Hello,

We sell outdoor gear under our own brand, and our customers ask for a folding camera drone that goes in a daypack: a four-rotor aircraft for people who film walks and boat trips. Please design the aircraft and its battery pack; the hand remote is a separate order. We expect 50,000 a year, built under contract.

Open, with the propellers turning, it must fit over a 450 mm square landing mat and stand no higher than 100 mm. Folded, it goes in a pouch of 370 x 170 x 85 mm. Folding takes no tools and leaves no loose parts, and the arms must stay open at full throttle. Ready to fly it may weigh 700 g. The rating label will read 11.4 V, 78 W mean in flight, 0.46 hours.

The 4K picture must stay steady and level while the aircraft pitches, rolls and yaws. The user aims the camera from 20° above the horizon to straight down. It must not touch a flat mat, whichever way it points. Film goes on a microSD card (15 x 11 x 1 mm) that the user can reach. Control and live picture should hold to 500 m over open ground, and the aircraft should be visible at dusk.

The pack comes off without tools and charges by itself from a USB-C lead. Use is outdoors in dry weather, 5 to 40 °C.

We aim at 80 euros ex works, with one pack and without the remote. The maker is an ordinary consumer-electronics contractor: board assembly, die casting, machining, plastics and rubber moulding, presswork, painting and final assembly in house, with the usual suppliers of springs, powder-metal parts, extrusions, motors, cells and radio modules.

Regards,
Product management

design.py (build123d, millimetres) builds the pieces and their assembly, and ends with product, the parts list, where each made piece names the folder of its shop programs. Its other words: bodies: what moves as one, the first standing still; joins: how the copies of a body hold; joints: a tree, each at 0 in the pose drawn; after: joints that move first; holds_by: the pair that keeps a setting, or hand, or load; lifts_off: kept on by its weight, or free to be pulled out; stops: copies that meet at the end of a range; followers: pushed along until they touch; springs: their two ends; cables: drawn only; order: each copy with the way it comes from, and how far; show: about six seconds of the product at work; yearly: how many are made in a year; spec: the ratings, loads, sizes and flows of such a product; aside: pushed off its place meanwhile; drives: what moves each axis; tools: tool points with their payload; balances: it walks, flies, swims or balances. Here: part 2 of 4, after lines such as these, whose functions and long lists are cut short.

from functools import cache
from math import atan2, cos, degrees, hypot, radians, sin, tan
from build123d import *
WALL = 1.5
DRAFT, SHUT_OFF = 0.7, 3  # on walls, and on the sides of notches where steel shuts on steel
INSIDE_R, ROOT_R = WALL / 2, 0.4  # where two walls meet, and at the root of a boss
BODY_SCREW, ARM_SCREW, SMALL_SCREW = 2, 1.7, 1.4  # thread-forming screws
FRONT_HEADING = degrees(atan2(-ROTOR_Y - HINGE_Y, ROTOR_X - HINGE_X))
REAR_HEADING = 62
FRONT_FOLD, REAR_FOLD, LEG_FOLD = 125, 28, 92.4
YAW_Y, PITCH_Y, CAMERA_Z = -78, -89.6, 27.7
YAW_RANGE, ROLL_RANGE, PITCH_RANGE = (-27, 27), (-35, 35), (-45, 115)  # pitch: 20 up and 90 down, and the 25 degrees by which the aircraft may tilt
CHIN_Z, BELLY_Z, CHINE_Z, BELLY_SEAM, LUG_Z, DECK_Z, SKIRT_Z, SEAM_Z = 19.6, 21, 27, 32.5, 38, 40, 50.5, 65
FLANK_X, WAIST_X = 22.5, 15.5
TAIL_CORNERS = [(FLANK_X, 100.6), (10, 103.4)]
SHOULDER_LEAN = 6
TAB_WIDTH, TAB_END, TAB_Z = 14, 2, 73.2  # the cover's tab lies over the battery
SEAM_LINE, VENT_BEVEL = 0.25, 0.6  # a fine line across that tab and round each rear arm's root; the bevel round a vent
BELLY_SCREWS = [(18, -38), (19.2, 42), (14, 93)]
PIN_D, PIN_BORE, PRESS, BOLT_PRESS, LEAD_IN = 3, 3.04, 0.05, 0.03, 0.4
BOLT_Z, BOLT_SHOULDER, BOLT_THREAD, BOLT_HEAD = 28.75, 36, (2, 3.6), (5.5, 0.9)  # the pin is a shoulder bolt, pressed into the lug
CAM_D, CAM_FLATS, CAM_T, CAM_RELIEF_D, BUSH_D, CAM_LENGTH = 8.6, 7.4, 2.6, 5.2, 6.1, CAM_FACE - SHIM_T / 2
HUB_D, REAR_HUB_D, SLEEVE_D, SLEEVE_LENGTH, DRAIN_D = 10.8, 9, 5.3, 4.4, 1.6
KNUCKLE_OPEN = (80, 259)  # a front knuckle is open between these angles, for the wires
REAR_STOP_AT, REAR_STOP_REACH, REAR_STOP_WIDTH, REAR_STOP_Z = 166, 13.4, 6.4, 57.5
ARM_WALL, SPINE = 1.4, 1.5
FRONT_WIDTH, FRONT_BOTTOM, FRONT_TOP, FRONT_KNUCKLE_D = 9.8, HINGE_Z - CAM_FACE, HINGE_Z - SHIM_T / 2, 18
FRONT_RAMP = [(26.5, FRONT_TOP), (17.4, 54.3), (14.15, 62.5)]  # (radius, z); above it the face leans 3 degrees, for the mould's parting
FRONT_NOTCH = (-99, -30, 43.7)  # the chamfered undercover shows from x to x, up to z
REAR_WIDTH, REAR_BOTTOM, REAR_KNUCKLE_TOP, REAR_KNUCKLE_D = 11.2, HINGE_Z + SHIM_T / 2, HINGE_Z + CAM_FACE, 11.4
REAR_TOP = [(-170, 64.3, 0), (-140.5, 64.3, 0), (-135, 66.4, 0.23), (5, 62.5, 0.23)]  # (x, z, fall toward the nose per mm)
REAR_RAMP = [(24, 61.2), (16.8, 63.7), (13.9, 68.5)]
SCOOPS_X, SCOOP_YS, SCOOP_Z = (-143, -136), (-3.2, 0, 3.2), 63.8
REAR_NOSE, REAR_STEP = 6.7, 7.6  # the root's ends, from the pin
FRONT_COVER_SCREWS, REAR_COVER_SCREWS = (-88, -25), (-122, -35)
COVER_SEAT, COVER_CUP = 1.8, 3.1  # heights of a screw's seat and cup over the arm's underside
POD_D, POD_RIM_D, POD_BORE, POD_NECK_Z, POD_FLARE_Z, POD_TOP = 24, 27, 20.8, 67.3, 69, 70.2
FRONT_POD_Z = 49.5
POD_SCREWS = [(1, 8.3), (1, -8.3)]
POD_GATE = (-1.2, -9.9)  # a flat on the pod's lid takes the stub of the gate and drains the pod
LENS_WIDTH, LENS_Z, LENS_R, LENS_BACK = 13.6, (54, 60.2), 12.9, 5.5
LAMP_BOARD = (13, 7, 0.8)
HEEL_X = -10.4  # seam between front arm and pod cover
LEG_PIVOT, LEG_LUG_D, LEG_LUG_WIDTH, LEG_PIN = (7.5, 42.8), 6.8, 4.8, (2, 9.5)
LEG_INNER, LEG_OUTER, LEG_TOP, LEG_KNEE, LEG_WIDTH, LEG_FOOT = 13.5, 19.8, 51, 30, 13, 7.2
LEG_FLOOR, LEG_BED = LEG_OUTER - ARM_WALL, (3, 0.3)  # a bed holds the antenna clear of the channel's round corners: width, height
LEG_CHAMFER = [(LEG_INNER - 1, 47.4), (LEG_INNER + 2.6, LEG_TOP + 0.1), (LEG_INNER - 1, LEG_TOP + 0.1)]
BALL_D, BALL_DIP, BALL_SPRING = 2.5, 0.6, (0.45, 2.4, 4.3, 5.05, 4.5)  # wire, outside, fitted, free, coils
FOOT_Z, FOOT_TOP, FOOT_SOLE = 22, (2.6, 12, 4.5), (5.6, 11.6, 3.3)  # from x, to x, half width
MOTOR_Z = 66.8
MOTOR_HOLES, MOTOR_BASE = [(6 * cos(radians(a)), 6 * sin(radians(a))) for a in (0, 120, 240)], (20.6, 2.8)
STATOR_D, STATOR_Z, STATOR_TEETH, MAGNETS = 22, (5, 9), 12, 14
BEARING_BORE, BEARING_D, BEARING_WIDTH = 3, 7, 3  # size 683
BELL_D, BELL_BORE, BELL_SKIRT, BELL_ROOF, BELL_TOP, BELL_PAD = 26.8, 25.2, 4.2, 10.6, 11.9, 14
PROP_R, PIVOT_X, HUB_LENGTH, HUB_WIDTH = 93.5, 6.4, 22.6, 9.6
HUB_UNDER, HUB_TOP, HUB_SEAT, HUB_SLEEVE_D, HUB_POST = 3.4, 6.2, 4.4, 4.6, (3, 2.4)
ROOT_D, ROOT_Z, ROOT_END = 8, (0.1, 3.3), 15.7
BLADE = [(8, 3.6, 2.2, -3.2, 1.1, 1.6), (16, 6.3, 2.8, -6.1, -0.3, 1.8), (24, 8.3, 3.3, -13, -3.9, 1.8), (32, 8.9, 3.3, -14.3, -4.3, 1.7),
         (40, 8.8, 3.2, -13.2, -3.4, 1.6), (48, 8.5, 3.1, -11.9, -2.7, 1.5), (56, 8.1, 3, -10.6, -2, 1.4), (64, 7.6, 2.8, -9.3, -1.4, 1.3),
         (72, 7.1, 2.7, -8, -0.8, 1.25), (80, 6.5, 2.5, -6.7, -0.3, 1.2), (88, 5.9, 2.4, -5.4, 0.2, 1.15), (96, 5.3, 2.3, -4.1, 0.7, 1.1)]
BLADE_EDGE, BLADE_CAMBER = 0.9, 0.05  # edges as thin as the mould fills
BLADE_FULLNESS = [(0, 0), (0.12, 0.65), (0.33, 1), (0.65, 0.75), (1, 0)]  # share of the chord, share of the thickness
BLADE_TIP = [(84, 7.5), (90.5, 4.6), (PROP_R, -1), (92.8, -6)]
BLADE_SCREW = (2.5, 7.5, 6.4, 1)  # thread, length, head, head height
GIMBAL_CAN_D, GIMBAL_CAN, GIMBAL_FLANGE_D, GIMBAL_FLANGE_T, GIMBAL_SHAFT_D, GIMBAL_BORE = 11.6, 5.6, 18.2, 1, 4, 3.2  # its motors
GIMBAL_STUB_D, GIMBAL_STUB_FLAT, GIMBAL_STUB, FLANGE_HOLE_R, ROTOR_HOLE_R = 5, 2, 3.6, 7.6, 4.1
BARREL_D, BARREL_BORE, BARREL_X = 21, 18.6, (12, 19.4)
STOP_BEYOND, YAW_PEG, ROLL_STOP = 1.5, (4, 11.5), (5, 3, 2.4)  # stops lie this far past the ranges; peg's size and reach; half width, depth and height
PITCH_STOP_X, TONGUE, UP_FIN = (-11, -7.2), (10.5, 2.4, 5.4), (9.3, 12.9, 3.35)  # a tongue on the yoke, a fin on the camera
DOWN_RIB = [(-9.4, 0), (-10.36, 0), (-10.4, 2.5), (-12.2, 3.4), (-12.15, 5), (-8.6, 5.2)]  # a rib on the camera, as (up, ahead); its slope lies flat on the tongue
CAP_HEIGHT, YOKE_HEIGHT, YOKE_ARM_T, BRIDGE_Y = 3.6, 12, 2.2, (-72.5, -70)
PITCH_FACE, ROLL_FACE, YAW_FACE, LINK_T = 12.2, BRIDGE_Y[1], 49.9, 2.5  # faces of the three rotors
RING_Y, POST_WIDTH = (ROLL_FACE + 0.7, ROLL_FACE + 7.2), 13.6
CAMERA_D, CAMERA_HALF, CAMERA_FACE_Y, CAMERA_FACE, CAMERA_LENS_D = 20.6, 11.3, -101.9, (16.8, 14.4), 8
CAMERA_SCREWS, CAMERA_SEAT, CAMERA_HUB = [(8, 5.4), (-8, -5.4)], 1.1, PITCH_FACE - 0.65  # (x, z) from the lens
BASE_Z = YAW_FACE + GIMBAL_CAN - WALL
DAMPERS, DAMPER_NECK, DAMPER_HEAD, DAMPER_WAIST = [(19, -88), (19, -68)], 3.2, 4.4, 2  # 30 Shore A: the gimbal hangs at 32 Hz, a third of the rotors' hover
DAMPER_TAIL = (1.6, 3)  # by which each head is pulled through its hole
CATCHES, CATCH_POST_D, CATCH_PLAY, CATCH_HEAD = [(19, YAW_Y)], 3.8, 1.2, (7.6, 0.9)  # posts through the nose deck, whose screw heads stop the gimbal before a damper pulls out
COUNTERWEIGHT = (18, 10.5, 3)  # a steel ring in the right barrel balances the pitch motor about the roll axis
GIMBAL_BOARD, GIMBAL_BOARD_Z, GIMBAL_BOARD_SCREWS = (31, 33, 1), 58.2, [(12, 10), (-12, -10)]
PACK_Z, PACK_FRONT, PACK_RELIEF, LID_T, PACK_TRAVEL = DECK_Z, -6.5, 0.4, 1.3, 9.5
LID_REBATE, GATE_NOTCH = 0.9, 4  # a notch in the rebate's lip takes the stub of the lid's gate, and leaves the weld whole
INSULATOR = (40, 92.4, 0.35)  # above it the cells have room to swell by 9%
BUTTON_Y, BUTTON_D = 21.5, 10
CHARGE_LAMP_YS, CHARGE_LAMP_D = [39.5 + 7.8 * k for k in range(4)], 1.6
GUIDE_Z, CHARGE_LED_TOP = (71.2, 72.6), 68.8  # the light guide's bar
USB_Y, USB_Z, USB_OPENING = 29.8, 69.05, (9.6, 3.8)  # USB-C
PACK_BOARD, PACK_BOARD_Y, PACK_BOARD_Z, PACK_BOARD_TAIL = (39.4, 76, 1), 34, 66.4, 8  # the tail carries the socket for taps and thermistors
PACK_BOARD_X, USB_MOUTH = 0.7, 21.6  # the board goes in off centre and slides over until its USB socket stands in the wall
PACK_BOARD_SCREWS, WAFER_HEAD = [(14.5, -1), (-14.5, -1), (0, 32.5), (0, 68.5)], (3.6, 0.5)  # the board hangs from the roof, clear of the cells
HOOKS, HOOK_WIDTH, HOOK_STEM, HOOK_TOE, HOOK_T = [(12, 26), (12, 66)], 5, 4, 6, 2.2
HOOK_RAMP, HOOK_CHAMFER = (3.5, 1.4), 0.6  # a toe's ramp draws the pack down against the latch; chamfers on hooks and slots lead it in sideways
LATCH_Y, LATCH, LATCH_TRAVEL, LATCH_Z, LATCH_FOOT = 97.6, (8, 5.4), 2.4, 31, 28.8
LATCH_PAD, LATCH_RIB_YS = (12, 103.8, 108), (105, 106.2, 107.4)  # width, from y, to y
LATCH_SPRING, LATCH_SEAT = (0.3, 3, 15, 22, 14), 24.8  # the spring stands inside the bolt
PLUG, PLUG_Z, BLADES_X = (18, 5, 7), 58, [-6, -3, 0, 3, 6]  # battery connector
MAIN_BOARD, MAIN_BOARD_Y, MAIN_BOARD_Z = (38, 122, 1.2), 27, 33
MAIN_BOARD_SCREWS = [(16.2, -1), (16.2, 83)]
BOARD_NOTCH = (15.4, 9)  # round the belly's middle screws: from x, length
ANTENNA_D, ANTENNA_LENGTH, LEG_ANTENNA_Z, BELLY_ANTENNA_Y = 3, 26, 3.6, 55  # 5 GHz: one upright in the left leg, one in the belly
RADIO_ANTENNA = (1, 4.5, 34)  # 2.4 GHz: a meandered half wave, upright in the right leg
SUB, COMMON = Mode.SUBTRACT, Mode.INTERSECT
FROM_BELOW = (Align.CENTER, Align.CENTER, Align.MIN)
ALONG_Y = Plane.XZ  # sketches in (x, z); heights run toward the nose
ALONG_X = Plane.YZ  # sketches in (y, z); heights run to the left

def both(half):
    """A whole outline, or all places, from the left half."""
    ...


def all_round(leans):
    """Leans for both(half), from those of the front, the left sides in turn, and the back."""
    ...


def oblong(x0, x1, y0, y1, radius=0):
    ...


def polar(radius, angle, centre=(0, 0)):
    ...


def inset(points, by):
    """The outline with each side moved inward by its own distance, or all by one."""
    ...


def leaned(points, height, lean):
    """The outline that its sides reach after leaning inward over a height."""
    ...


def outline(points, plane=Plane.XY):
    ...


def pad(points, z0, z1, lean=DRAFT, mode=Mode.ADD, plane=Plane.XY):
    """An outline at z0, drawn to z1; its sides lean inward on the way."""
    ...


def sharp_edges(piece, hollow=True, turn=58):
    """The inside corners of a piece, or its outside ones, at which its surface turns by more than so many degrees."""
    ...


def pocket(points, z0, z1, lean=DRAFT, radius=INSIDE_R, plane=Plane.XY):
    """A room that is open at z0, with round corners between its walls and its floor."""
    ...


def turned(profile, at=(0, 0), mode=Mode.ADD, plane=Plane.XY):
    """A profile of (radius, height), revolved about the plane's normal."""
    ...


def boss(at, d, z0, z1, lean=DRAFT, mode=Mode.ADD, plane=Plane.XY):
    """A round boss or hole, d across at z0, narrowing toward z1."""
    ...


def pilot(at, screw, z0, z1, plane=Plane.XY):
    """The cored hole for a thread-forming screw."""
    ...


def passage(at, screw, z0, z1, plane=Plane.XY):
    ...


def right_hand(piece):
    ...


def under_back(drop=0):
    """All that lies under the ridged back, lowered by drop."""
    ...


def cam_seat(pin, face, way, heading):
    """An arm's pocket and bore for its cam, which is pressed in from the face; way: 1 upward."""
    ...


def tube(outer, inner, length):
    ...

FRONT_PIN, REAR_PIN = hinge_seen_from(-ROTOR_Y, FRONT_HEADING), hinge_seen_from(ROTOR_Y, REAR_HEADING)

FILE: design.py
# Headings of the cams' long way in the open left arms; the lower follower's teeth lie abeam, the upper one's fore and aft
FRONT_CAM, REAR_CAM = (180 - FRONT_FOLD) / 2, 90 - REAR_FOLD / 2


def ramp(points, drop=0):
    """The hollow curve on which an arm rises to its pod, all round the motor's axis."""
    foot, middle, head = [(r - drop, z - drop) for r, z in points]
    top = POD_FLARE_Z + 0.5 - drop
    with BuildSketch(Plane.XZ) as section:
        with BuildLine():
            ThreePointArc(foot, middle, head)
            Polyline(head, (POD_RIM_D / 2 + 0.25 - drop, top), (0, top), (0, 20), (foot[0], 20), foot)
        make_face()
    return revolve(section.sketch, Axis.Z)


@cache
def under_front_top(drop=0):
    with BuildPart() as solid:
        pad(oblong(-150, 40, -40, 40), 10, FRONT_TOP - drop, 0)
        ramp([(FRONT_RAMP[0][0], FRONT_TOP - 0.01), *FRONT_RAMP[1:]], drop)
    return solid.part


@cache
def under_rear_top(drop=0):
    with BuildPart() as solid:
        reach = 20
        loft([outline([(-reach, 10), (reach, 10), (reach, z - drop + fall * reach), (-reach, z - drop - fall * reach)], ALONG_X.offset(x)) for x, z, fall in REAR_TOP], ruled=True)
        ramp(REAR_RAMP, drop)
    return solid.part


def pod(bottom):
    """The round pod: a cup for the motor above its deck, a room for lamp and wires below."""
    turned([(0, bottom), (POD_D / 2 - 0.3, bottom), (POD_D / 2, POD_NECK_Z), (POD_RIM_D / 2, POD_FLARE_Z), (POD_RIM_D / 2, POD_TOP), (0, POD_TOP)])
    turned([(0, MOTOR_Z), (10.6, MOTOR_Z), (12.3, POD_FLARE_Z + 0.4), (12.35, POD_TOP), (0, POD_TOP)], mode=SUB)
    roof = MOTOR_Z - WALL
    turned([(0, bottom), (POD_BORE / 2, bottom), (POD_BORE / 2 - (roof - bottom) * tan(radians(DRAFT)), roof, INSIDE_R), (0, roof)], mode=SUB)


def pod_fittings(bottom):
    for at in POD_SCREWS:
        boss(at, 4.4, MOTOR_Z - 1, bottom + WALL, 0.5)
        pilot(at, ARM_SCREW, bottom + WALL, bottom + 9)
    for at in MOTOR_HOLES:
        passage(at, 2, MOTOR_Z - WALL, MOTOR_Z)
    boss((0, 0), 6, MOTOR_Z - WALL, MOTOR_Z, 0, SUB)
    pad(oblong(-9.4, -6, -2.4, 2.4, 1), MOTOR_Z - WALL, MOTOR_Z, 0, SUB)  # way for the motor's leads
    pad(oblong(7, POD_RIM_D / 2, -LENS_WIDTH / 2 - 0.15, LENS_WIDTH / 2 + 0.15), bottom, LENS_Z[1] + 0.05, 0.5, SUB)


def round_channel(channel, bottom):
    """Rounds the corners between the roof of an arm's channel and its two walls."""
    fillet([edge for edge in sharp_edges(channel.part, hollow=False) if edge.center().Z > bottom + 1 and edge.bounding_box().size.X > 1], ARM_WALL / 2)


def undercover_bosses(places, bottom, tops):
    for x, top in zip(places, tops):
        boss((x, 0), 3.7, top, bottom + COVER_CUP)
        pilot((x, 0), ARM_SCREW, bottom + COVER_CUP, bottom + COVER_SEAT + 6.6)


@cache
def make_front_left_arm():
    half, pin = FRONT_WIDTH / 2 - 0.15, FRONT_PIN
    with BuildPart() as arm:
        pad(oblong(pin[0], -4, -half, half), FRONT_BOTTOM, POD_TOP, -0.6)
        add(under_front_top(), mode=COMMON)
        pad(oblong(HEEL_X, 5, -10, 10), FRONT_BOTTOM, FRONT_POD_Z, DRAFT, SUB)
        boss(pin, FRONT_KNUCKLE_D, FRONT_TOP, FRONT_BOTTOM)
        pod(FRONT_POD_Z)
        with BuildPart(mode=SUB) as channel:  # for the wires
            pad(oblong(pin[0], -5, ARM_WALL - half, half - ARM_WALL), FRONT_BOTTOM, MOTOR_Z - WALL, 0.5)
            add(under_front_top(ARM_WALL), mode=COMMON)
            round_channel(channel, FRONT_BOTTOM)
        boss(pin, FRONT_KNUCKLE_D - 2 * ARM_WALL - 0.1, FRONT_BOTTOM, FRONT_TOP - ARM_WALL, 0.5, SUB)
        start, end = KNUCKLE_OPEN
        pad([polar(4.8, end - 8, pin), polar(8.4, end - 4, pin), polar(8.4, end + 16, pin), polar(4.8, end + 26, pin)], FRONT_BOTTOM, FRONT_TOP - 1, -DRAFT)  # web that meets the curb
        pad([pin, polar(14, start, pin), polar(20, (start + end) / 2, pin), polar(14, end, pin)], FRONT_BOTTOM, FRONT_TOP - ARM_WALL, DRAFT, SUB)
        x0, x1, z = FRONT_NOTCH
        pad([(x0 - 0.5, FRONT_BOTTOM), (x1 + 3, FRONT_BOTTOM), (x1, z), (x0, z)], -8, 8, 0, SUB, ALONG_Y)
        # Hub with the cam's pocket, and a spine beside the wires
        boss(pin, HUB_D, FRONT_BOTTOM, FRONT_TOP - 1, -0.6)
        pad(oblong(pin[0], FRONT_COVER_SCREWS[1], 0.1 - SPINE, 0.1), FRONT_TOP - 1, FRONT_BOTTOM + COVER_CUP + 0.1, 0.5)
        pad(oblong(pin[0], x0 - 0.3, 0.1 - SPINE, 0.1), FRONT_TOP - 1, FRONT_BOTTOM, 0.5)
        cam_seat(pin, FRONT_BOTTOM, 1, FRONT_CAM - FRONT_HEADING)
        undercover_bosses(FRONT_COVER_SCREWS, FRONT_BOTTOM, (FRONT_TOP - 0.7, FRONT_TOP - 0.7))
        pod_fittings(FRONT_POD_Z)
    return arm.part


def make_front_right_arm():
    return right_hand(make_front_left_arm())


def rear_plan():
    half, root = REAR_WIDTH / 2 - 0.15, REAR_PIN[0]
    left = [(-16.5, half, 14), (-6, 9.3)]
    return [(root - REAR_NOSE, -half), *[(p[0], -p[1], *p[2:]) for p in left], *reversed(left), (root, half), (root - REAR_NOSE, -0.5)]


@cache
def make_rear_left_arm():
    pin, stop = REAR_PIN, REAR_STOP_AT - REAR_HEADING
    with BuildPart() as arm:
        pad(rear_plan(), REAR_BOTTOM, POD_TOP, -0.6)
        step, half = REAR_TOP[2][0], REAR_WIDTH / 2 - 0.15 + SEAM_LINE
        pad([(step, -half), (step + 1, 1 - half), (step + 1, half - 1), (step, half), (step - 1, half - 1), (step - 1, 1 - half)], REAR_BOTTOM, POD_TOP, -0.5)  # a fine bead under the step
        add(under_rear_top(), mode=COMMON)
        pad(oblong(pin[0] - 10, pin[0] + REAR_STEP - 1.2, -10, 10), REAR_KNUCKLE_TOP, POD_TOP, 0, SUB)
        boss(pin, 2 * REAR_STEP, REAR_KNUCKLE_TOP, POD_TOP, -DRAFT, SUB)
        boss(pin, REAR_KNUCKLE_D, REAR_KNUCKLE_TOP, REAR_BOTTOM)
        pod(REAR_BOTTOM)
        with BuildPart(mode=SUB) as channel:  # for the wires
            half = REAR_WIDTH / 2 - 0.15 - ARM_WALL
            pad(oblong(pin[0] + 3.4, -5, -half, half), REAR_BOTTOM, MOTOR_Z - WALL, 0.5)
            add(under_rear_top(ARM_WALL + 0.7), mode=COMMON)
            round_channel(channel, REAR_BOTTOM)
            pad(oblong(pin[0] - 10, pin[0] + REAR_STEP + ARM_WALL, -10, 10), REAR_KNUCKLE_TOP - CAM_T - 1.1, POD_TOP, -DRAFT, SUB)
            pad(oblong(pin[0], SCOOPS_X[1] + ARM_WALL, -10, 10), SCOOP_Z - ARM_WALL, POD_TOP, -DRAFT, SUB)
            pad(oblong(pin[0], REAR_COVER_SCREWS[0] - 3.4, -SPINE / 2 - 0.1, SPINE / 2 + 0.1), 65, REAR_BOTTOM + 1.45, 0.5, SUB)  # spine at the root
        pad(oblong(pin[0] - 2, pin[0] + 7.6, 1, 9), REAR_BOTTOM, REAR_STOP_Z, 0.5, SUB)  # the wires leave here
        # Hub with the cam's pocket, and the stop
        boss(pin, REAR_HUB_D + 0.2, REAR_KNUCKLE_TOP, REAR_BOTTOM, 0.5)
        tab = [polar(reach, stop, polar(REAR_STOP_WIDTH / 2, stop + turn, pin)) for turn, reaches in ((-90, (4, REAR_STOP_REACH)), (90, (REAR_STOP_REACH, 4))) for reach in reaches]
        pad(tab, REAR_KNUCKLE_TOP, REAR_STOP_Z, SHUT_OFF)
        cam_seat(pin, REAR_KNUCKLE_TOP, -1, REAR_CAM - REAR_HEADING)
        for y in SCOOP_YS:
            pad(oblong(*SCOOPS_X, y - 0.9, y + 0.9), SCOOP_Z, POD_TOP, -3, SUB)  # three scoops in the step
        undercover_bosses(REAR_COVER_SCREWS, REAR_BOTTOM, (65, 62.5))
        pod_fittings(REAR_BOTTOM)
    return arm.part


def make_rear_right_arm():
    return right_hand(make_rear_left_arm())


def screw_cups(places, bottom, d):
    for x in places:
        boss((x, 0), d, bottom + 0.5, bottom + COVER_CUP)
        boss((x, 0), 3.6, bottom, bottom + COVER_SEAT, 1, SUB)
        passage((x, 0), ARM_SCREW, bottom + COVER_SEAT, bottom + COVER_CUP)


def make_front_undercover():
    """A boat-shaped tray under the beam, and a flat tail between the arm's walls."""
    (x0, x1, z), half = FRONT_NOTCH, FRONT_WIDTH / 2 - 0.15
    with BuildPart() as cover:
        pad(oblong(x0 + 0.1, x1 - 0.1, -half, half), z, FRONT_BOTTOM, [13, -28, 13, DRAFT])
        pad(oblong(x1 - 1, HEEL_X - 0.2, ARM_WALL + 0.1 - half, half - ARM_WALL - 0.1), FRONT_BOTTOM, FRONT_BOTTOM + 1.3, 0)
        with BuildPart(mode=SUB) as tray:
            pad(oblong(x0 - 1, x1 + 4, 1.3 - half, half - 1.3), z, FRONT_BOTTOM + 1.3, [13, DRAFT, 13, DRAFT])
            fillet(tray.edges().filter_by(Axis.X).group_by(Axis.Z)[0], ARM_WALL / 2)
        screw_cups(FRONT_COVER_SCREWS, FRONT_BOTTOM, 6)
    return cover.part


def make_rear_undercover():
    half = REAR_WIDTH / 2 - ARM_WALL - 0.25
    with BuildPart() as cover:
        pad(oblong(REAR_PIN[0] + 5, -POD_BORE / 2 - 0.1, -half, half), REAR_BOTTOM, REAR_BOTTOM + 1.3, 0)
        screw_cups(REAR_COVER_SCREWS, REAR_BOTTOM, 6.2)
    return cover.part


def pod_lid(bottom):
    """The disc that closes a pod, with the piece of wall that closes the window under the lens."""
    with BuildPart() as tab:
        boss((0, 0), POD_D - 0.55, bottom, LENS_Z[0] - 0.05, 0.5)
        pad(oblong(6, POD_D, 0.05 - LENS_WIDTH / 2, LENS_WIDTH / 2 - 0.05), bottom, LENS_Z[0], 0.5, COMMON)
        boss((0, 0), POD_BORE, bottom + WALL, LENS_Z[0], -0.5, SUB)
    add(tab.part)
    boss((0, 0), POD_BORE - 0.2, bottom, bottom + WALL, 0.5)
    pad(oblong(-3.5, 3.5, -POD_BORE, POD_GATE[1]), bottom, bottom + WALL, -0.5, SUB)
    for s in (1, -1):
        pad(oblong(LENS_BACK - LAMP_BOARD[2] - 1.3, LENS_BACK - LAMP_BOARD[2], s * 4.2, s * 5.5), bottom + WALL, LENS_Z[0] + 2.5, 0.5)  # ribs behind the lamp board
    for at in POD_SCREWS:
        passage(at, ARM_SCREW, bottom, bottom + WALL)


BALL_Z = LEG_PIVOT[1] + LEG_LUG_D / 2 + BALL_D / 2 - BALL_DIP
CLEVIS_X, CLEVIS_TOP = 3.5, LEG_PIVOT[1] + LEG_LUG_D / 2 + 0.3


def heel_channel():
    """The way through a front pod cover for the wires."""
    half = FRONT_WIDTH / 2 - ARM_WALL
    with BuildPart() as channel:
        pad(oblong(HEEL_X - 0.6, CLEVIS_X - 1.3, -half, half), FRONT_POD_Z + WALL, FRONT_BOTTOM + 1.3, [SHUT_OFF, 0.6, SHUT_OFF, SHUT_OFF])
    return channel.part


def coax_notch():
    with BuildPart() as notch:
        pad(oblong(-2.5, CLEVIS_X + 1, -0.9, 0.9), FRONT_BOTTOM, FRONT_BOTTOM + 2.8, SHUT_OFF)
    return notch.part


def make_front_pod_cover():
    """Closes a front pod and carries the leg's clevis."""
    half, (px, pz) = FRONT_WIDTH / 2 - 0.1, LEG_PIVOT
    with BuildPart() as cover:
        pad(oblong(HEEL_X + 0.15, LEG_INNER - 0.05, -half, half), FRONT_POD_Z, FRONT_BOTTOM, [0.6, 0.5, 0.6, DRAFT])
        side = [(HEEL_X - 1, FRONT_BOTTOM), (LEG_INNER, FRONT_BOTTOM, 5), (LEG_INNER, 47.4), (11.6, FRONT_POD_Z), (HEEL_X - 1, FRONT_POD_Z)]
        extrude(outline(side, ALONG_Y), 10, both=True, mode=COMMON)
        pod_lid(FRONT_POD_Z)
        add(heel_channel(), mode=SUB)
        pad(oblong(CLEVIS_X, LEG_INNER + 1, -LEG_LUG_WIDTH / 2 - 0.25, LEG_LUG_WIDTH / 2 + 0.25), FRONT_BOTTOM, CLEVIS_TOP, 0.55, SUB)
        add(coax_notch(), mode=SUB)
        seat = BALL_Z + BALL_D / 2 + BALL_SPRING[2]
        boss((px, 0), 4.9, FRONT_POD_Z + 1, seat + 1.1)
        boss((px, 0), BALL_D + 0.25, CLEVIS_TOP, seat, 0.5, SUB)
        boss((px, pz), LEG_PIN[0] - 0.05, -6, 6, 0, SUB, ALONG_Y)
    return cover.part


def make_rear_foot():
    """Closes a rear pod and stands on a short hollow foot."""
    (a0, a1, a), (b0, b1, b) = FOOT_TOP, FOOT_SOLE
    top, sole = oblong(a0, a1 - 0.4, -a, a, 0.6), oblong(b0, b1 - 0.4, -b, b, 0.6)
    with BuildPart() as foot:
        pod_lid(REAR_BOTTOM)
        loft([outline(top, Plane.XY.offset(REAR_BOTTOM)), outline(sole, Plane.XY.offset(FOOT_Z))], ruled=True)
        loft([outline(inset(top, [1.3, 1.5, 1.3, 1.3]), Plane.XY.offset(REAR_BOTTOM + WALL)), outline(inset(sole, 1.4), Plane.XY.offset(FOOT_Z + 1.5))], ruled=True, mode=SUB)
    return foot.part


def make_front_leg():
    """A tapered channel, open inward for an antenna, with a lug that has two detent notches."""
    px, pz = LEG_PIVOT
    front = both([(LEG_FOOT / 2, 0, 0.5), (LEG_WIDTH / 2 - 0.2, LEG_KNEE), (LEG_WIDTH / 2, LEG_TOP, 0.5)])
    with BuildPart() as leg:
        pad(front, LEG_INNER, LEG_OUTER, [1, 1, 1, 1, 1, 1], plane=ALONG_X)
        pocket([p[:2] for p in inset(front, [1.4, 1.4, 3.4, 1.4, 1.4, 2])], LEG_INNER, LEG_FLOOR, 1, ARM_WALL / 2, ALONG_X)
        pad(oblong(-LEG_BED[0] / 2, LEG_BED[0] / 2, LEG_ANTENNA_Z, LEG_ANTENNA_Z + RADIO_ANTENNA[2]), LEG_FLOOR, LEG_FLOOR - LEG_BED[1], 30, plane=ALONG_X)
        pad(LEG_CHAMFER, -8, 8, 0, SUB, ALONG_Y)
        with BuildPart():
            r, half = LEG_LUG_D / 2, LEG_LUG_WIDTH / 2
            boss(LEG_PIVOT, LEG_LUG_D, -half, half, 0, plane=ALONG_Y)
            pad(oblong(-half, half, pz - r, pz + r), px, LEG_OUTER - 1, -0.55, plane=ALONG_X)
            for angle in (90, 90 + LEG_FOLD):
                boss(polar(BALL_Z - pz, angle, LEG_PIVOT), BALL_D, -3, 3, 0, SUB, ALONG_Y)
            boss(LEG_PIVOT, LEG_PIN[0] + 0.1, -3, 3, 0, SUB, ALONG_Y)
    return leg.part


def make_lamp_lens():
    half, (z0, z1) = LENS_WIDTH / 2, LENS_Z
    with BuildPart() as lens:
        pad(oblong(-half, half, z0, z1, 0.8), LENS_BACK, LENS_R + 1, 0.5, plane=ALONG_X)
        turned([(0, z0), (LENS_R - 0.9, z0), (LENS_R, z0 + 0.9), (LENS_R, z1 - 0.9), (LENS_R - 0.9, z1), (0, z1)], mode=COMMON)
        pad(both([(half + 1, LENS_BACK), (half + 1, LENS_R - 4.9), (half - 2.5, LENS_R), (half - 2.5, LENS_R + 1)]), z0, z1, 0, COMMON, Plane.XY.rotated((0, 0, -90)))  # bevelled ends
        pad(oblong(-half - 1, half + 1, z0, z1 + 1), LENS_BACK, LENS_BACK + 1.1, 0, plane=ALONG_X)  # flange behind the pod's wall
        with BuildPart(mode=SUB):
            pad(oblong(1.2 - half, half - 1.2, z0 + 1.2, z1 - 1.2), LENS_BACK, LENS_R, 1, plane=ALONG_X)
            boss((0, 0), 2 * LENS_R - 2.6, z0, z1, 0, COMMON)
    return lens.part

# ======================================================================== rotor
def make_motor_base():
    d, high = MOTOR_BASE
    with BuildPart() as base:
        turned([(d / 2, 0), (d / 2, high), (4.2, high), (4.2, 9.6), (3.5, 9.6), (3.5, 6.6), (2.9, 6.6), (2.9, 3.8), (3.5, 3.8), (3.5, 0.2), (3.7, 0)])
        for at in MOTOR_HOLES:
            boss(at, 2, 0, high, 0, SUB)
        pad(oblong(-11, -5.6, -2.4, 2.4), 0, high, 0, SUB)
    return base.part


def make_motor_stator():
    with BuildPart() as stator:
        with BuildSketch(Plane.XY.offset(STATOR_Z[0])):
            Circle(STATOR_D / 2)
            Circle(STATOR_D / 2 - 0.8, mode=SUB)
            with PolarLocations(STATOR_D / 2, STATOR_TEETH, 180 / STATOR_TEETH):
                Rectangle(3, 1.2, mode=SUB)
            with PolarLocations(7.8, STATOR_TEETH):
                Rectangle(5.4, 1.4)
            Circle(5.6)
            Circle(4.2, mode=SUB)
        extrude(amount=STATOR_Z[1] - STATOR_Z[0])
    return stator.part


def make_motor_winding():
    with BuildPart() as winding:
        turned(oblong(5.7, STATOR_D / 2 - 0.9, STATOR_Z[0] - 1.3, STATOR_Z[1] + 1.2))
        with PolarLocations(8.6, STATOR_TEETH, 180 / STATOR_TEETH):
            Box(4.4, 0.7, 30, mode=SUB)
        with Locations((0, 0, STATOR_Z[0])), PolarLocations(8, STATOR_TEETH):
            Box(6, 1.4, STATOR_Z[1] - STATOR_Z[0], align=FROM_BELOW, mode=SUB)
    return winding.part


def make_bearing():
    """Rings and balls of a rotor motor's bearing as one piece"""
    return tube(BEARING_D, BEARING_BORE, BEARING_WIDTH)


def make_motor_bell():
    r = BELL_D / 2
    with BuildPart() as bell:
        turned([(0, -0.2), (1.5, -0.2), (1.5, 9.7), (2.3, 9.7), (2.3, BELL_ROOF), (BELL_BORE / 2, BELL_ROOF), (BELL_BORE / 2, BELL_SKIRT), (r, BELL_SKIRT),
                (r, BELL_TOP - 0.9), (r - 1.4, BELL_TOP), (4, BELL_TOP + 0.9), (0, BELL_TOP + 0.9)])
        boss((0, 0), 4.4, 0.1, 0.7, 0)  # clip under the lower bearing
        with BuildSketch(Plane.XY.offset(BELL_TOP - 0.5)):
            SlotCenterToCenter(2 * PIVOT_X, ROOT_D)
        extrude(amount=BELL_PAD - BELL_TOP + 0.5)
        with BuildSketch(Plane.XY.offset(BELL_ROOF)):
            with PolarLocations(8, 2, 90):
                with Locations((0.9, 0)):
                    SlotOverall(4.4, 1.7)
                with Locations((-2.6, 0), (-2.6, -2.6)):
                    Circle(0.7)
            with PolarLocations(PIVOT_X, 2):
                Circle(BLADE_SCREW[0] / 2)
        extrude(amount=BELL_PAD, mode=SUB)
    return bell.part


def make_motor_magnets():
    with BuildPart() as ring:
        turned(oblong(STATOR_D / 2 + 0.25, BELL_BORE / 2, STATOR_Z[0] - 0.5, STATOR_Z[1] + 0.5))
        with PolarLocations(STATOR_D / 2 + 0.5, MAGNETS):
            Box(1.6, 1, 30, mode=SUB)
    return ring.part


def make_propeller_hub():
    with BuildPart() as hub:
        with BuildSketch(Plane.XY.offset(HUB_UNDER)):
            SlotOverall(HUB_LENGTH, HUB_WIDTH)
        extrude(amount=HUB_TOP - HUB_UNDER)
        fillet(hub.edges().group_by(Axis.Z)[-1], 0.4)
        for s in (1, -1):
            pad(oblong(-HUB_POST[0] / 2, HUB_POST[0] / 2, s * (HUB_WIDTH / 2 - HUB_POST[1]), s * HUB_WIDTH / 2), HUB_UNDER, 0.05)
            pivot = (s * PIVOT_X, 0)
            boss(pivot, HUB_SLEEVE_D, HUB_UNDER, 0, 0.5)
            boss(pivot, BLADE_SCREW[2] + 0.5, HUB_TOP, HUB_SEAT, 1, SUB)
            boss(pivot, BLADE_SCREW[0] + 0.2, 0, HUB_SEAT, 0.5, SUB)
        boss((0, 0), 3.8, HUB_UNDER, HUB_TOP, 0, SUB)
    return hub.part


def camber_line(row, share):
    """A point of a blade section's middle line; share runs from 0 at the leading edge to 1 at the trailing edge."""
    _, y0, z0, y1, z1, _ = row
    return y0 + (y1 - y0) * share, z0 + (z1 - z0) * share + 4 * BLADE_CAMBER * (y0 - y1) * share * (1 - share)


def blade_section(row):
    line = [(*camber_line(row, share), (BLADE_EDGE + full * (row[5] - BLADE_EDGE)) / 2) for share, full in BLADE_FULLNESS]
    back, face = [[Vector(row[0], y, z + way * half) for y, z, half in line] for way in (1, -1)]
    shares = [share for share, _ in BLADE_FULLNESS]
    return Wire([Edge.make_spline(back, parameters=shares), Edge.make_line(back[-1], face[-1]), Edge.make_spline(face, parameters=shares), Edge.make_line(face[0], back[0])])


@cache
def make_anticlockwise_blade():
    """Along +x from the motor's axis, leading edge toward +y."""
    with BuildPart() as blade:
        loft([Face(blade_section(row)) for row in BLADE])
        with BuildSketch():
            with BuildLine():
                Spline(BLADE_TIP)
                Polyline(BLADE_TIP[-1], (100, BLADE_TIP[-1][1]), (100, BLADE_TIP[0][1]), BLADE_TIP[0])
            make_face()
        extrude(amount=10, both=True, mode=SUB)
        # Root with its pivot hole and a cored pocket
        with BuildSketch(Plane.XY.offset(ROOT_Z[0])):
            with Locations((PIVOT_X, 0)):
                Circle(ROOT_D / 2)
            with Locations(((PIVOT_X + ROOT_END) / 2, 0)):
                SlotOverall(ROOT_END - PIVOT_X, 5.8)
        extrude(amount=ROOT_Z[1] - ROOT_Z[0])
        boss((PIVOT_X, 0), HUB_SLEEVE_D + 0.2, -1, 4, 0, SUB)
        with BuildSketch(Plane.XY.offset(ROOT_Z[1])):
            with Locations((ROOT_END - 3.2, 0)):
                SlotOverall(4.4, 3.6)
        extrude(amount=1, both=True, mode=SUB)
    return blade.part


def make_clockwise_blade():
    return right_hand(make_anticlockwise_blade())


# ======================================================================== gimbal
def make_gimbal_stator():
    """z = 0 is the flange's seat; the rotor hangs toward -z."""
    with BuildPart() as stator:
        bore = GIMBAL_SHAFT_D / 2 + 0.05
        turned([(bore, GIMBAL_FLANGE_T), (GIMBAL_FLANGE_D / 2, GIMBAL_FLANGE_T), (GIMBAL_FLANGE_D / 2, 0), (2.6, 0), (2.6, -0.5), (4.3, -0.5), (4.3, -3.1), (bore, -3.1)])
        with Locations((0, 0, -1.8)), PolarLocations(3.8, 9):
            Box(2, 0.7, 2.7, mode=SUB)
        with PolarLocations(FLANGE_HOLE_R, 2):
            Cylinder(0.8, 5, mode=SUB)
    return stator.part


def d_shape(grow, plane):
    with BuildSketch(plane) as sketch:
        Circle(GIMBAL_STUB_D / 2 + grow)
        with Locations((0, GIMBAL_STUB_FLAT + grow + 1)):
            Rectangle(6, 2, mode=SUB)
    return sketch.sketch


def make_gimbal_rotor():
    r, shaft = GIMBAL_CAN_D / 2, GIMBAL_SHAFT_D / 2
    with BuildPart() as rotor:
        turned([(0, GIMBAL_FLANGE_T), (shaft, GIMBAL_FLANGE_T), (shaft, -3.3), (4.5, -3.3), (4.5, -0.3), (r, -0.3), (r, -GIMBAL_CAN), (0, -GIMBAL_CAN)])
        extrude(d_shape(0, Plane.XY.offset(-GIMBAL_CAN)), -GIMBAL_STUB)
        boss((0, 0), GIMBAL_BORE, -12, 2, 0, SUB)
        for s in (1, -1):
            boss((s * ROTOR_HOLE_R, 0), SMALL_SCREW, -GIMBAL_CAN, 2.1 - GIMBAL_CAN, 0, SUB)
    return rotor.part


def motor_seat(plane, floor):
    """Two bosses for a gimbal motor's flange, which seats on the plane; they reach down to floor."""
    for s in (1, -1):
        pad(oblong(s * (FLANGE_HOLE_R - 1.5), s * (BARREL_BORE / 2 + 0.3), -1.6, 1.6), floor, 0, 0.6, plane=plane)
        pilot((s * FLANGE_HOLE_R, 0), SMALL_SCREW, 0, -3.7, plane)


def rotor_seat(plane, thickness):
    """The keyed hole and two screw holes by which a link lies on a rotor's face."""
    extrude(d_shape(0.08, plane.offset(0.2)), -thickness - 0.4, mode=SUB)
    for s in (1, -1):
        boss((s * ROTOR_HOLE_R, 0), SMALL_SCREW + 0.2, 0.2, -thickness - 0.2, 0, SUB, plane)


# The rotors' faces; each motor lies on the +z side of its plane
YAW_PLANE = Plane((0, YAW_Y, YAW_FACE), (1, 0, 0), (0, 0, 1))
ROLL_PLANE = Plane((0, ROLL_FACE, CAMERA_Z), (1, 0, 0), (0, 1, 0))
PITCH_PLANE = Plane((PITCH_FACE, PITCH_Y, CAMERA_Z), (0, 0, 1), (1, 0, 0))
IDLER_X = -BARREL_X[0] - 1.3  # inner face of the idler bearing


def make_gimbal_base():
    reach, (y0, y1) = DAMPERS[0][0] + 3.6, (DAMPERS[0][1] - 3.6, DAMPERS[1][1] + 3.6)
    with BuildPart() as base:
        pad(oblong(-reach, reach, y0, y1, 3.4), BASE_Z, BASE_Z + WALL, 0)
        boss((0, YAW_Y), GIMBAL_CAN_D + 0.8, BASE_Z, BASE_Z + WALL, 0, SUB)
        for s in (1, -1):
            boss((s * (FLANGE_HOLE_R + 0.2), YAW_Y), 3.2, BASE_Z, BASE_Z - 3)
            pilot((s * FLANGE_HOLE_R, YAW_Y), SMALL_SCREW, BASE_Z + WALL, BASE_Z - 2.2)
        (d, along), stop = YAW_PEG, YAW_RANGE[1] + STOP_BEYOND
        for at in both([polar(along, 90 - stop, polar((POST_WIDTH + d) / 2, -stop, (0, YAW_Y)))]):  # pegs that stop the yaw link's post
            boss(at, d, BASE_Z, YAW_FACE - LINK_T)
        for at in both(DAMPERS):
            boss(at, DAMPER_NECK, BASE_Z, BASE_Z + WALL, 0, SUB)
        for x, y in GIMBAL_BOARD_SCREWS:
            boss((x, YAW_Y + y), 3.4, BASE_Z + 1, GIMBAL_BOARD_Z)
            pilot((x, YAW_Y + y), SMALL_SCREW, GIMBAL_BOARD_Z, BASE_Z + 0.7)
        for at in both(CATCHES):
            boss(at, CATCH_POST_D + 0.1, BASE_Z + 1, SEAM_Z + CATCH_PLAY, 0.5)
            pilot(at, ARM_SCREW, SEAM_Z + CATCH_PLAY, SEAM_Z + CATCH_PLAY - 7)
    return base.part


def make_damper():
    """Its lower neck starts at z = 0."""
    neck, head, top = DAMPER_NECK / 2, DAMPER_HEAD / 2, SEAM_Z - BASE_Z
    tail, end = DAMPER_TAIL[0] / 2, -1.6 - DAMPER_TAIL[1]
    lower = [(0, end), (tail - 0.1, end), (tail, -1.6), (head, -0.4), (head, 0), (neck, 0), (neck, WALL), (head + 0.3, WALL), (head + 0.3, WALL + 0.8), (DAMPER_WAIST / 2, WALL + 1.6, 1)]
    with BuildPart() as damper:
        turned([*lower, *[(r, top - z, *radius) for r, z, *radius in reversed(lower)]])
    return damper.part


def make_yaw_link():
    """A ring round the roll motor, a hollow post for the leads, and a plate under the yaw motor."""
    (y0, y1), under, half = RING_Y, YAW_FACE - LINK_T, POST_WIDTH / 2
    with BuildPart() as link:
        with BuildPart():
            pad([(0.4 - half, YAW_Y - 6.6, 6.2), (half - 0.4, YAW_Y - 6.6, 6.2), (half - 0.1, y0 + 0.5), (0.1 - half, y0 + 0.5)], under - 1, YAW_FACE, 0)
            pad([(YAW_Y - 10, under + 0.1), (YAW_Y + 10, under - 0.1), (YAW_Y + 10, YAW_FACE), (YAW_Y - 10, YAW_FACE)], -10, 10, 0, COMMON, ALONG_X)
        pad(oblong(-half, half, CAMERA_Z + 7, YAW_FACE), -y1, -y0, [DRAFT, DRAFT, 0, DRAFT], plane=ALONG_Y)
        pad(oblong(WALL - half, half - WALL, CAMERA_Z + 7, YAW_FACE - WALL), -y1, -y0 - WALL, DRAFT, SUB, ALONG_Y)
        pad(oblong(-2.4, 2.4, under - 5.6, under - 1), -y1, -y0, 0.5, SUB, ALONG_Y)
        boss((0, CAMERA_Z), BARREL_D, -y1, -y0, DRAFT, plane=ALONG_Y)
        boss((0, CAMERA_Z), BARREL_BORE, -y1, -y0 - WALL, 0.5, SUB, ALONG_Y)
        boss((0, CAMERA_Z), GIMBAL_CAN_D + 1.2, -y1, -y0, 0.5, SUB, ALONG_Y)
        (wide, deep, high), stop = ROLL_STOP, radians(ROLL_RANGE[1] + STOP_BEYOND)
        low = CAMERA_Z + (YOKE_HEIGHT / 2 + wide * sin(stop)) / cos(stop)
        pad(oblong(-wide, wide, low, low + high), -y0, deep - y0, plane=ALONG_Y)  # stops the yoke's bridge
        motor_seat(ROLL_PLANE.offset(GIMBAL_CAN), 0.7 - GIMBAL_CAN)
        rotor_seat(YAW_PLANE, LINK_T)
    return link.part


def under_tongue():
    """The room under the yoke's tongue, in (y, z)."""
    tip, low, front = PITCH_Y + TONGUE[0], CAMERA_Z + TONGUE[1], BRIDGE_Y[0]
    return [(front, CAMERA_Z), (tip + 2.4, low), (tip - 0.1, low), (tip - 0.3, CAMERA_Z)]


def make_roll_yoke():
    """A bridge on the roll motor and two arms that end in barrels: the left for the pitch motor, the right for its idler."""
    (inner, outer), (front, back) = BARREL_X, BRIDGE_Y
    arm, axis = outer - YOKE_ARM_T, (PITCH_Y, CAMERA_Z)
    fork = both([(arm - 2, front), (arm, front - 2), (arm, PITCH_Y + 8), (outer, PITCH_Y + 8), (outer, back)])
    leans = all_round([DRAFT, DRAFT, DRAFT, 0, 0, 0])
    with BuildPart() as yoke:
        for way in (1, -1):
            pad(fork, CAMERA_Z, CAMERA_Z + way * YOKE_HEIGHT / 2, leans)
        with BuildPart():  # the tongue that stops the camera
            pad(oblong(*PITCH_STOP_X, PITCH_Y + TONGUE[0], front + 1), CAMERA_Z, CAMERA_Z + TONGUE[2])
            pad(under_tongue(), -outer, 0, 0, SUB, ALONG_X)
        for s in (1, -1):
            turned([(0, s * (inner - 0.15)), (BARREL_D / 2, s * (inner + 0.15)), (BARREL_D / 2, s * outer), (0, s * outer)], axis, plane=ALONG_X)
        boss(axis, BARREL_BORE, outer, inner - 1, 0.5, SUB, ALONG_X)
        motor_seat(PITCH_PLANE.offset(GIMBAL_CAN), -0.05 - GIMBAL_CAN)
        boss(axis, BARREL_BORE, -outer, IDLER_X, 0.5, SUB, ALONG_X)
        boss(axis, BEARING_D + 2.6, IDLER_X + 0.2, IDLER_X - BEARING_WIDTH, plane=ALONG_X)
        boss(axis, BEARING_D + 0.08, IDLER_X, IDLER_X - BEARING_WIDTH, 0, SUB, ALONG_X)
        boss(axis, BEARING_D - 1.4, IDLER_X, 1 - inner, 0, SUB, ALONG_X)
        rotor_seat(ROLL_PLANE, back - front)
        pad(oblong(front - 5.6, front - 2.4, CAMERA_Z - 2, CAMERA_Z + 2), outer, arm - 0.2, 0, SUB, ALONG_X)  # way for the leads
    return yoke.part


def cap(tail):
    """A domed cap for a barrel; with a tail it also covers the yoke's arm, without one it has a notch for the leads."""
    r = BARREL_D / 2
    with BuildPart() as piece:
        turned([(0, 0), (r, 0), (r - 0.05, 1.2), (r - 2.2, CAP_HEIGHT - 0.5), (0, CAP_HEIGHT)])
        if tail:
            arm = oblong(3, tail, -YOKE_HEIGHT / 2, YOKE_HEIGHT / 2)
            pad(arm, 0, 1.2)
            pad(leaned(arm, 1.2, DRAFT), 1.2, CAP_HEIGHT - 0.8, [45, 45, 45, 0])
            pad(inset(arm, [1.2, 1.2, 1.2, 0]), 0, 1.6, [35, 35, 35, 0], SUB)
        else:
            add(cap_notch(), mode=SUB)
        turned([(0, 0), (r - 1.2, 0), (r - 1.25, 0.8), (r - 2.8, CAP_HEIGHT - 1.6), (0, CAP_HEIGHT - 1.2)], mode=SUB)
    return piece.part


def cap_notch():
    with BuildPart() as notch:
        pad(oblong(-2.4, 2.4, -BARREL_D / 2 - 0.3, -6), 0, 1.6, SHUT_OFF)
    return notch.part


def make_counterweight():
    return tube(*COUNTERWEIGHT)


def make_side_cap():
    return cap(BRIDGE_Y[1] - PITCH_Y)


def make_roll_cap():
    return cap(0)


CAMERA_PLANE = Plane((0, PITCH_Y, CAMERA_Z), (1, 0, 0), (0, -1, 0))  # where the shells meet; x to the left, y up, z ahead
CAMERA_DEPTH, SENSOR_AT = PITCH_Y - CAMERA_FACE_Y, -4  # the face and the front of the sensor board, from that plane


def camera_drum(way, wall=0):
    """Half of the drum round the pitch axis: way 1 ahead of the seam, -1 behind it."""
    r, half = CAMERA_D / 2 - wall, CAMERA_HALF - wall
    with BuildPart() as drum:
        Cylinder(r, 2 * half, rotation=(0, 90, 0))
        pad(oblong(-half, half, -r - 1, r + 1), 0, way * (r + 1), DRAFT, COMMON)
    return drum.part


def camera_hubs(way, mode):
    """Blocks at both ends of the drum, which hold the pitch motor's stub and the idler pin: inside the room, or outside."""
    for s in (1, -1):
        if mode == SUB:
            pad(oblong(s * (CAMERA_HALF - 3), s * CAMERA_HALF, -3.7, 3.7), 0, way * CAMERA_DEPTH, -DRAFT, SUB)
        else:
            pad(oblong(s * (CAMERA_HALF - 0.5), s * CAMERA_HUB, -3.7, 3.7), 0, way * 3.7)


def camera_bores():
    extrude(d_shape(0.04, Plane((PITCH_FACE, 0, 0), (0, 1, 0), (1, 0, 0))), -4.2, mode=SUB)
    boss((0, 0), PIN_D + 0.08, -PITCH_FACE, 3.2 - CAMERA_HALF, 0, SUB, ALONG_X)


def make_camera_front():
    depth, (w, h) = CAMERA_DEPTH, CAMERA_FACE
    root = oblong(0.1 - CAMERA_HALF, CAMERA_HALF - 0.1, -9.2, 9.2, 0.8)
    face = oblong(-w / 2, w / 2, -h / 2, h / 2, 0.8)
    with BuildPart() as shell:
        add(camera_drum(1))
        loft([outline(root, Plane.XY.offset(4.4)), outline(face, Plane.XY.offset(depth))], ruled=True)
        with BuildPart(mode=SUB):
            add(camera_drum(1, 1.2))
            loft([outline(inset(root, 1.5), Plane.XY.offset(4.2)), outline(inset(face, 0.7), Plane.XY.offset(depth - 2.4))], ruled=True)
            camera_hubs(1, SUB)
            for at in CAMERA_SCREWS:
                boss(at, 3.8, 0, depth, -DRAFT, SUB)
        camera_hubs(1, Mode.ADD)
        pad(DOWN_RIB, *PITCH_STOP_X, 0, plane=ALONG_X)
        camera_bores()
        for k in range(5):  # stepped lens hood
            boss((0, 0), CAMERA_LENS_D + 1.4 + 1.6 * k, depth - 1.25 + 0.25 * k, depth + 1, -20, SUB)
        boss((0, 0), CAMERA_LENS_D + 0.1, 5, depth, 0, SUB)
        for at in CAMERA_SCREWS:
            pilot(at, SMALL_SCREW, 0, 4)
    return shell.part


def make_camera_back():
    with BuildPart() as shell:
        add(camera_drum(-1))
        with BuildPart(mode=SUB):
            add(camera_drum(-1, 1.2))
            camera_hubs(-1, SUB)
            for at in CAMERA_SCREWS:
                boss(at, 5.2, 0, -11, -DRAFT, SUB)
            for s in (1, -1):
                pad(oblong(s * 2.4, s * 3.6, -8, 8), SENSOR_AT - 1.2, -11, -0.6, SUB)  # ribs behind the sensor board
        camera_hubs(-1, Mode.ADD)
        pad(oblong(*PITCH_STOP_X, *UP_FIN[:2]), 0, -UP_FIN[2])
        camera_bores()
        for at in CAMERA_SCREWS:
            boss(at, 2.9, -CAMERA_SEAT, -11, -0.6, SUB)
            passage(at, SMALL_SCREW, 0, -CAMERA_SEAT)
    return shell.part


def make_camera_module():
    """Sensor board, lens holder and M8 barrel, from the camera's seam."""
    collar, rim, r = CAMERA_DEPTH - 2.4, CAMERA_DEPTH - 1, CAMERA_LENS_D / 2
    with BuildPart() as module:
        pad(oblong(-5.2, 5.2, -6, 6), SENSOR_AT - 1, SENSOR_AT, 0)
        pad(oblong(5.2, 7.4, -2.4, 2.4), SENSOR_AT - 1, SENSOR_AT, 0)  # tab where its leads begin
        pad(oblong(-4.8, 4.8, -4.8, 4.8), SENSOR_AT, 1, 0)
        turned([(0, 1), (4.6, 1), (4.6, 4), (r, 4), (r, 7), (4.8, 7), (4.8, collar), (r, collar), (r, rim), (3.4, rim), (3.4, rim - 0.8), (0, rim - 0.8)])
    return module.part


def make_camera_lens():
    back = CAMERA_DEPTH - 1.8
    with BuildPart() as glass:
        with BuildSketch(Plane.XZ):
            with BuildLine():
                Polyline((0, back + 1.1), (0, back), (3.4, back), (3.4, back + 0.5))
                TangentArc((0, back + 1.1), (3.4, back + 0.5), tangent=(1, 0))
            make_face()
        revolve(axis=Axis.Z)
    return glass.part


# ======================================================================== battery pack
PACK_PLAN = both([(FLANK_X + 0.1, PACK_FRONT), (FLANK_X + 0.1, TAIL_CORNERS[0][1] + 0.1), (TAIL_CORNERS[1][0], TAIL_CORNERS[1][1] + 0.1)])
LID_PLAN = inset(PACK_PLAN, LID_REBATE)
BUTTON_TOP, PACK_WALL = 75, 1.4


def pack_body(wall=0, tail_radius=0):
    plan = [(x, y, tail_radius * (k in (1, 4))) for k, (x, y, _) in enumerate(inset(PACK_PLAN, wall))]
    with BuildPart() as body:
        pad(plan, PACK_Z, SEAM_Z, 0.55)
        pad(leaned(plan, SEAM_Z - PACK_Z, 0.55), SEAM_Z, 78, all_round([0.55, SHOULDER_LEAN, 4, 4]))
        add(under_back(wall), mode=COMMON)
    return body.part


def pack_relief():
    """The pack's front edge is chamfered, to clear the round foot of the frame's bulkhead."""
    with BuildPart() as relief:
        pad([(PACK_FRONT - 1, PACK_Z), (PACK_FRONT + PACK_RELIEF, PACK_Z), (PACK_FRONT, PACK_Z + PACK_RELIEF), (PACK_FRONT - 1, PACK_Z + PACK_RELIEF)], -FLANK_X - 0.2, FLANK_X + 0.2, 0, plane=ALONG_X)
    return relief.part


def usb_opening():
    with BuildPart() as opening:
        with BuildSketch(ALONG_X.offset(FLANK_X - 2.4)):
            with Locations((USB_Y, USB_Z)):
                RectangleRounded(*USB_OPENING, 1)
        extrude(amount=4)
    return opening.part


def blade_slots():
    with BuildPart() as slots:
        for x in BLADES_X:
            pad(oblong(x - 0.8, x + 0.8, PLUG_Z + 1.1, PLUG_Z + PLUG[2] - 1.1), -PACK_FRONT + 1, -PACK_FRONT - 2, 0, plane=ALONG_Y)
    return slots.part


def make_battery_shell():
    ledge = oblong(-TAB_WIDTH / 2 - 0.2, TAB_WIDTH / 2 + 0.2, -14, TAB_END + 0.2, 3.2)
    board_top = PACK_BOARD_Z + PACK_BOARD[2]
    with BuildPart() as shell:
        add(pack_body())
        with BuildPart(mode=SUB) as room:
            add(pack_body(PACK_WALL, PACK_WALL))
            fillet([edge for edge in sharp_edges(room.part, hollow=False) if edge.center().Z > PACK_Z + 1], PACK_WALL / 2)
            pad(inset(ledge, -PACK_WALL), TAB_Z - 0.25 - PACK_WALL, 78, -DRAFT, SUB)
        add(pack_relief(), mode=SUB)
        pad(ledge, TAB_Z - 0.25, 78, -DRAFT, SUB)
        pad(inset(PACK_PLAN, LID_REBATE), PACK_Z, PACK_Z + LID_T, 0.55, SUB)  # rebate for the lid
        pad(oblong(-GATE_NOTCH / 2, GATE_NOTCH / 2, LID_PLAN[2][1] - 1, LID_PLAN[2][1] + 2), PACK_Z, PACK_Z + LID_T, SHUT_OFF, SUB)
        with BuildPart():
            for at in PACK_BOARD_SCREWS:
                boss(at, 3.7, board_top, 77, -DRAFT)
            add(under_back(PACK_WALL / 2), mode=COMMON)
        for at in PACK_BOARD_SCREWS:
            pilot(at, ARM_SCREW, board_top, board_top + 4.8)
        turned([(0, 72), (BUTTON_D / 2 + 0.15, 72), (BUTTON_D / 2 + 0.15, BUTTON_TOP - 0.6), (BUTTON_D / 2 + 2, BUTTON_TOP + 0.5), (0, BUTTON_TOP + 0.5)], (0, BUTTON_Y), SUB)
        for y in CHARGE_LAMP_YS:
            boss((0, y), CHARGE_LAMP_D + 0.25, 72, 76, 0, SUB)
        add(usb_opening(), mode=SUB)
        add(blade_slots(), mode=SUB)
    return shell.part


HOOK_UNDER = DECK_Z - WALL - 0.25


def over_toe(y):
    """The gap between the lid and a hook's toe, in (y, z)."""
    (length, fall), tip = HOOK_RAMP, y - HOOK_TOE
    return [(y, PACK_Z), (y, HOOK_UNDER), (tip + length, HOOK_UNDER), (tip, HOOK_UNDER - fall)]


def make_battery_lid():
    """A closed floor under the cells, with four hooks and the pocket for the latch."""
    sole, half = HOOK_UNDER - HOOK_T, HOOK_WIDTH / 2
    with BuildPart() as lid:
        pad(LID_PLAN, PACK_Z, PACK_Z + LID_T, 0.55)
        for x, y in both(HOOKS):
            with BuildPart():
                pad([*over_toe(y), (y - HOOK_TOE, sole), (y + HOOK_STEM - 0.06, sole), (y + HOOK_STEM, PACK_Z)], x - half, x + half, 0, plane=ALONG_X)
                section = both([(half - HOOK_CHAMFER, sole), (half, sole + HOOK_CHAMFER), (half + 0.05, PACK_Z)])
                pad([(x + u, z) for u, z in section], HOOK_TOE - y, -HOOK_STEM - y, 0, COMMON, ALONG_Y)
        catch = oblong(-LATCH[0] / 2 - 0.3, LATCH[0] / 2 + 0.3, LATCH_Y - LATCH[1] / 2 - 0.3, LATCH_Y + LATCH[1] / 2 + 0.4)
        pad(inset(catch, -1.1), PACK_Z + 1, PACK_Z + 2.7)
        pad(catch, PACK_Z, PACK_Z + 1.5, DRAFT, SUB)
    return lid.part


SWITCH_TOP = PACK_BOARD_Z + PACK_BOARD[2] + 4.3


def make_cell_insulator():
    with BuildPart() as sheet:
        with BuildSketch():
            RectangleRounded(*INSULATOR[:2], 2)
        extrude(amount=INSULATOR[2])
    return sheet.part


def make_power_button():
    with BuildPart() as button:
        r, flange = BUTTON_D / 2, BUTTON_TOP - PACK_WALL - 0.35
        turned([(0, SWITCH_TOP), (1.4, SWITCH_TOP), (1.45, flange), (r - 1.1, flange), (r - 1.1, flange - 1), (r + 1, flange - 1), (r + 1, flange), (r, flange),
                (r, BUTTON_TOP - 0.4), (r - 0.4, BUTTON_TOP), (0, BUTTON_TOP)])
    return button.part


def make_light_guide():
    y0, y1 = CHARGE_LAMP_YS[0], CHARGE_LAMP_YS[-1]
    with BuildPart() as guide:
        pad(oblong(-2, 2, y0 - 2, y1 + 2, 1), *GUIDE_Z, 0)
        for k, y in enumerate(CHARGE_LAMP_YS):
            boss((0, y), CHARGE_LAMP_D, GUIDE_Z[1], 74.7 - 0.2 * k, 0)
            boss((0, y), 2.2, GUIDE_Z[0], CHARGE_LED_TOP, 0)
    return guide.part


def make_battery_latch():
    """A hollow bolt that rises into the pack's lid, with a ribbed thumb pad behind the tail."""
    (w, d), (pad_width, y0, y1), top = LATCH, LATCH_PAD, LATCH_Z + 2.95
    with BuildPart() as latch:
        for end in (PACK_Z + 1.3, LATCH_FOOT):
            pad(oblong(-w / 2, w / 2, LATCH_Y - d / 2, LATCH_Y + d / 2), LATCH_Z + 1.5, end, 0.5)
        pad(oblong(0.1 - w / 2, w / 2 - 0.1, LATCH_Y, y0 + 1), LATCH_Z, top, 0)
        pad(oblong(-pad_width / 2, pad_width / 2, y0, y1, 0.8), LATCH_Z, top, 0)
        for y in LATCH_RIB_YS:
            pad(oblong(1 - pad_width / 2, pad_width / 2 - 1, y - 0.5, y + 0.5), top, top + 0.4, 35)
        boss((0, LATCH_Y), LATCH_SPRING[1] + 0.4, LATCH_FOOT, LATCH_SEAT + LATCH_SPRING[2], 0.5, SUB)
    return latch.part


# ======================================================================== boards
def board(size, holes, hole_d, centre=(0, 0)):
    with BuildPart() as blank:
        with BuildSketch():
            with Locations(centre):
                RectangleRounded(*size[:2], 1.5)
            with Locations(*holes):
                Circle(hole_d / 2, mode=SUB)
        extrude(amount=size[2])
    return blank.part


MAIN_BOARD_HOLES = [(x, y - MAIN_BOARD_Y) for x, y in both(MAIN_BOARD_SCREWS)]


def main_board_outline():
    (w, l, _), (x, length), y = MAIN_BOARD, BOARD_NOTCH, BELLY_SCREWS[1][1] - MAIN_BOARD_Y
    return both([(w / 2 - 3, -l / 2), (w / 2, 3 - l / 2), (w / 2, y - length / 2), (x, y - length / 2, 1), (x, y + length / 2, 1), (w / 2, y + length / 2), (w / 2, l / 2, 1.5)])


def make_main_board():
    with BuildPart() as blank:
        extrude(outline(main_board_outline()), MAIN_BOARD[2])
        with Locations(*MAIN_BOARD_HOLES):
            Cylinder(1.1, 5, mode=SUB)
    return blank.part


def make_gimbal_board():
    return board(GIMBAL_BOARD, GIMBAL_BOARD_SCREWS, 1.7)


PACK_BOARD_HOLES = [(x, y - PACK_BOARD_Y) for x, y in PACK_BOARD_SCREWS]


def make_pack_board():
    w, l, t = PACK_BOARD
    return board((w, l + PACK_BOARD_TAIL, t), PACK_BOARD_HOLES, 2, (PACK_BOARD_X, PACK_BOARD_TAIL / 2))


def make_lamp_board():
    with BuildPart() as blank:
        Box(*LAMP_BOARD, align=FROM_BELOW)
    return blank.part


# ======================================================================== bought parts
def cross_recess(top, width, depth):
    with Locations((0, 0, top)):
        Box(width, width / 5, 2 * depth, mode=SUB)
        Box(width / 5, width, 2 * depth, mode=SUB)


def tapping_screw(d, length):
    with BuildPart() as screw:
        turned([(0, -length), (0.1 * d, -length), (d / 2, 0.8 * d - length), (d / 2, 0), (0.95 * d, 0), (0.95 * d, 0.48 * d), (0.65 * d, 0.83 * d), (0, 0.83 * d)])
        cross_recess(0.83 * d, d, 0.44 * d)
    return screw.part


def machine_screw(d, length, head, high):
    with BuildPart() as screw:
        turned([(0, -length), (0.38 * d, -length), (d / 2, 0.12 * d - length), (d / 2, 0), (head / 2, 0), (head / 2, 0.55 * high), (head / 2 - 0.4 * high, high), (0, high)])
        cross_recess(high, 0.62 * head, 0.55 * high)
    return screw.part


def make_hinge_bolt():
    (head, high), (d, length) = BOLT_HEAD, BOLT_THREAD
    tip = -BOLT_SHOULDER - length
    with BuildPart() as bolt:
        turned([(0, tip), (d / 2 - 0.3, tip), (d / 2, tip + 0.3), (d / 2, -BOLT_SHOULDER), (PIN_D / 2 - 0.15, -BOLT_SHOULDER), (PIN_D / 2, 0.4 - BOLT_SHOULDER), (PIN_D / 2, 0),
                (head / 2, 0), (head / 2, high - 0.3), (head / 2 - 0.3, high), (0, high)])
        cross_recess(high, 2.6, high)
    return bolt.part
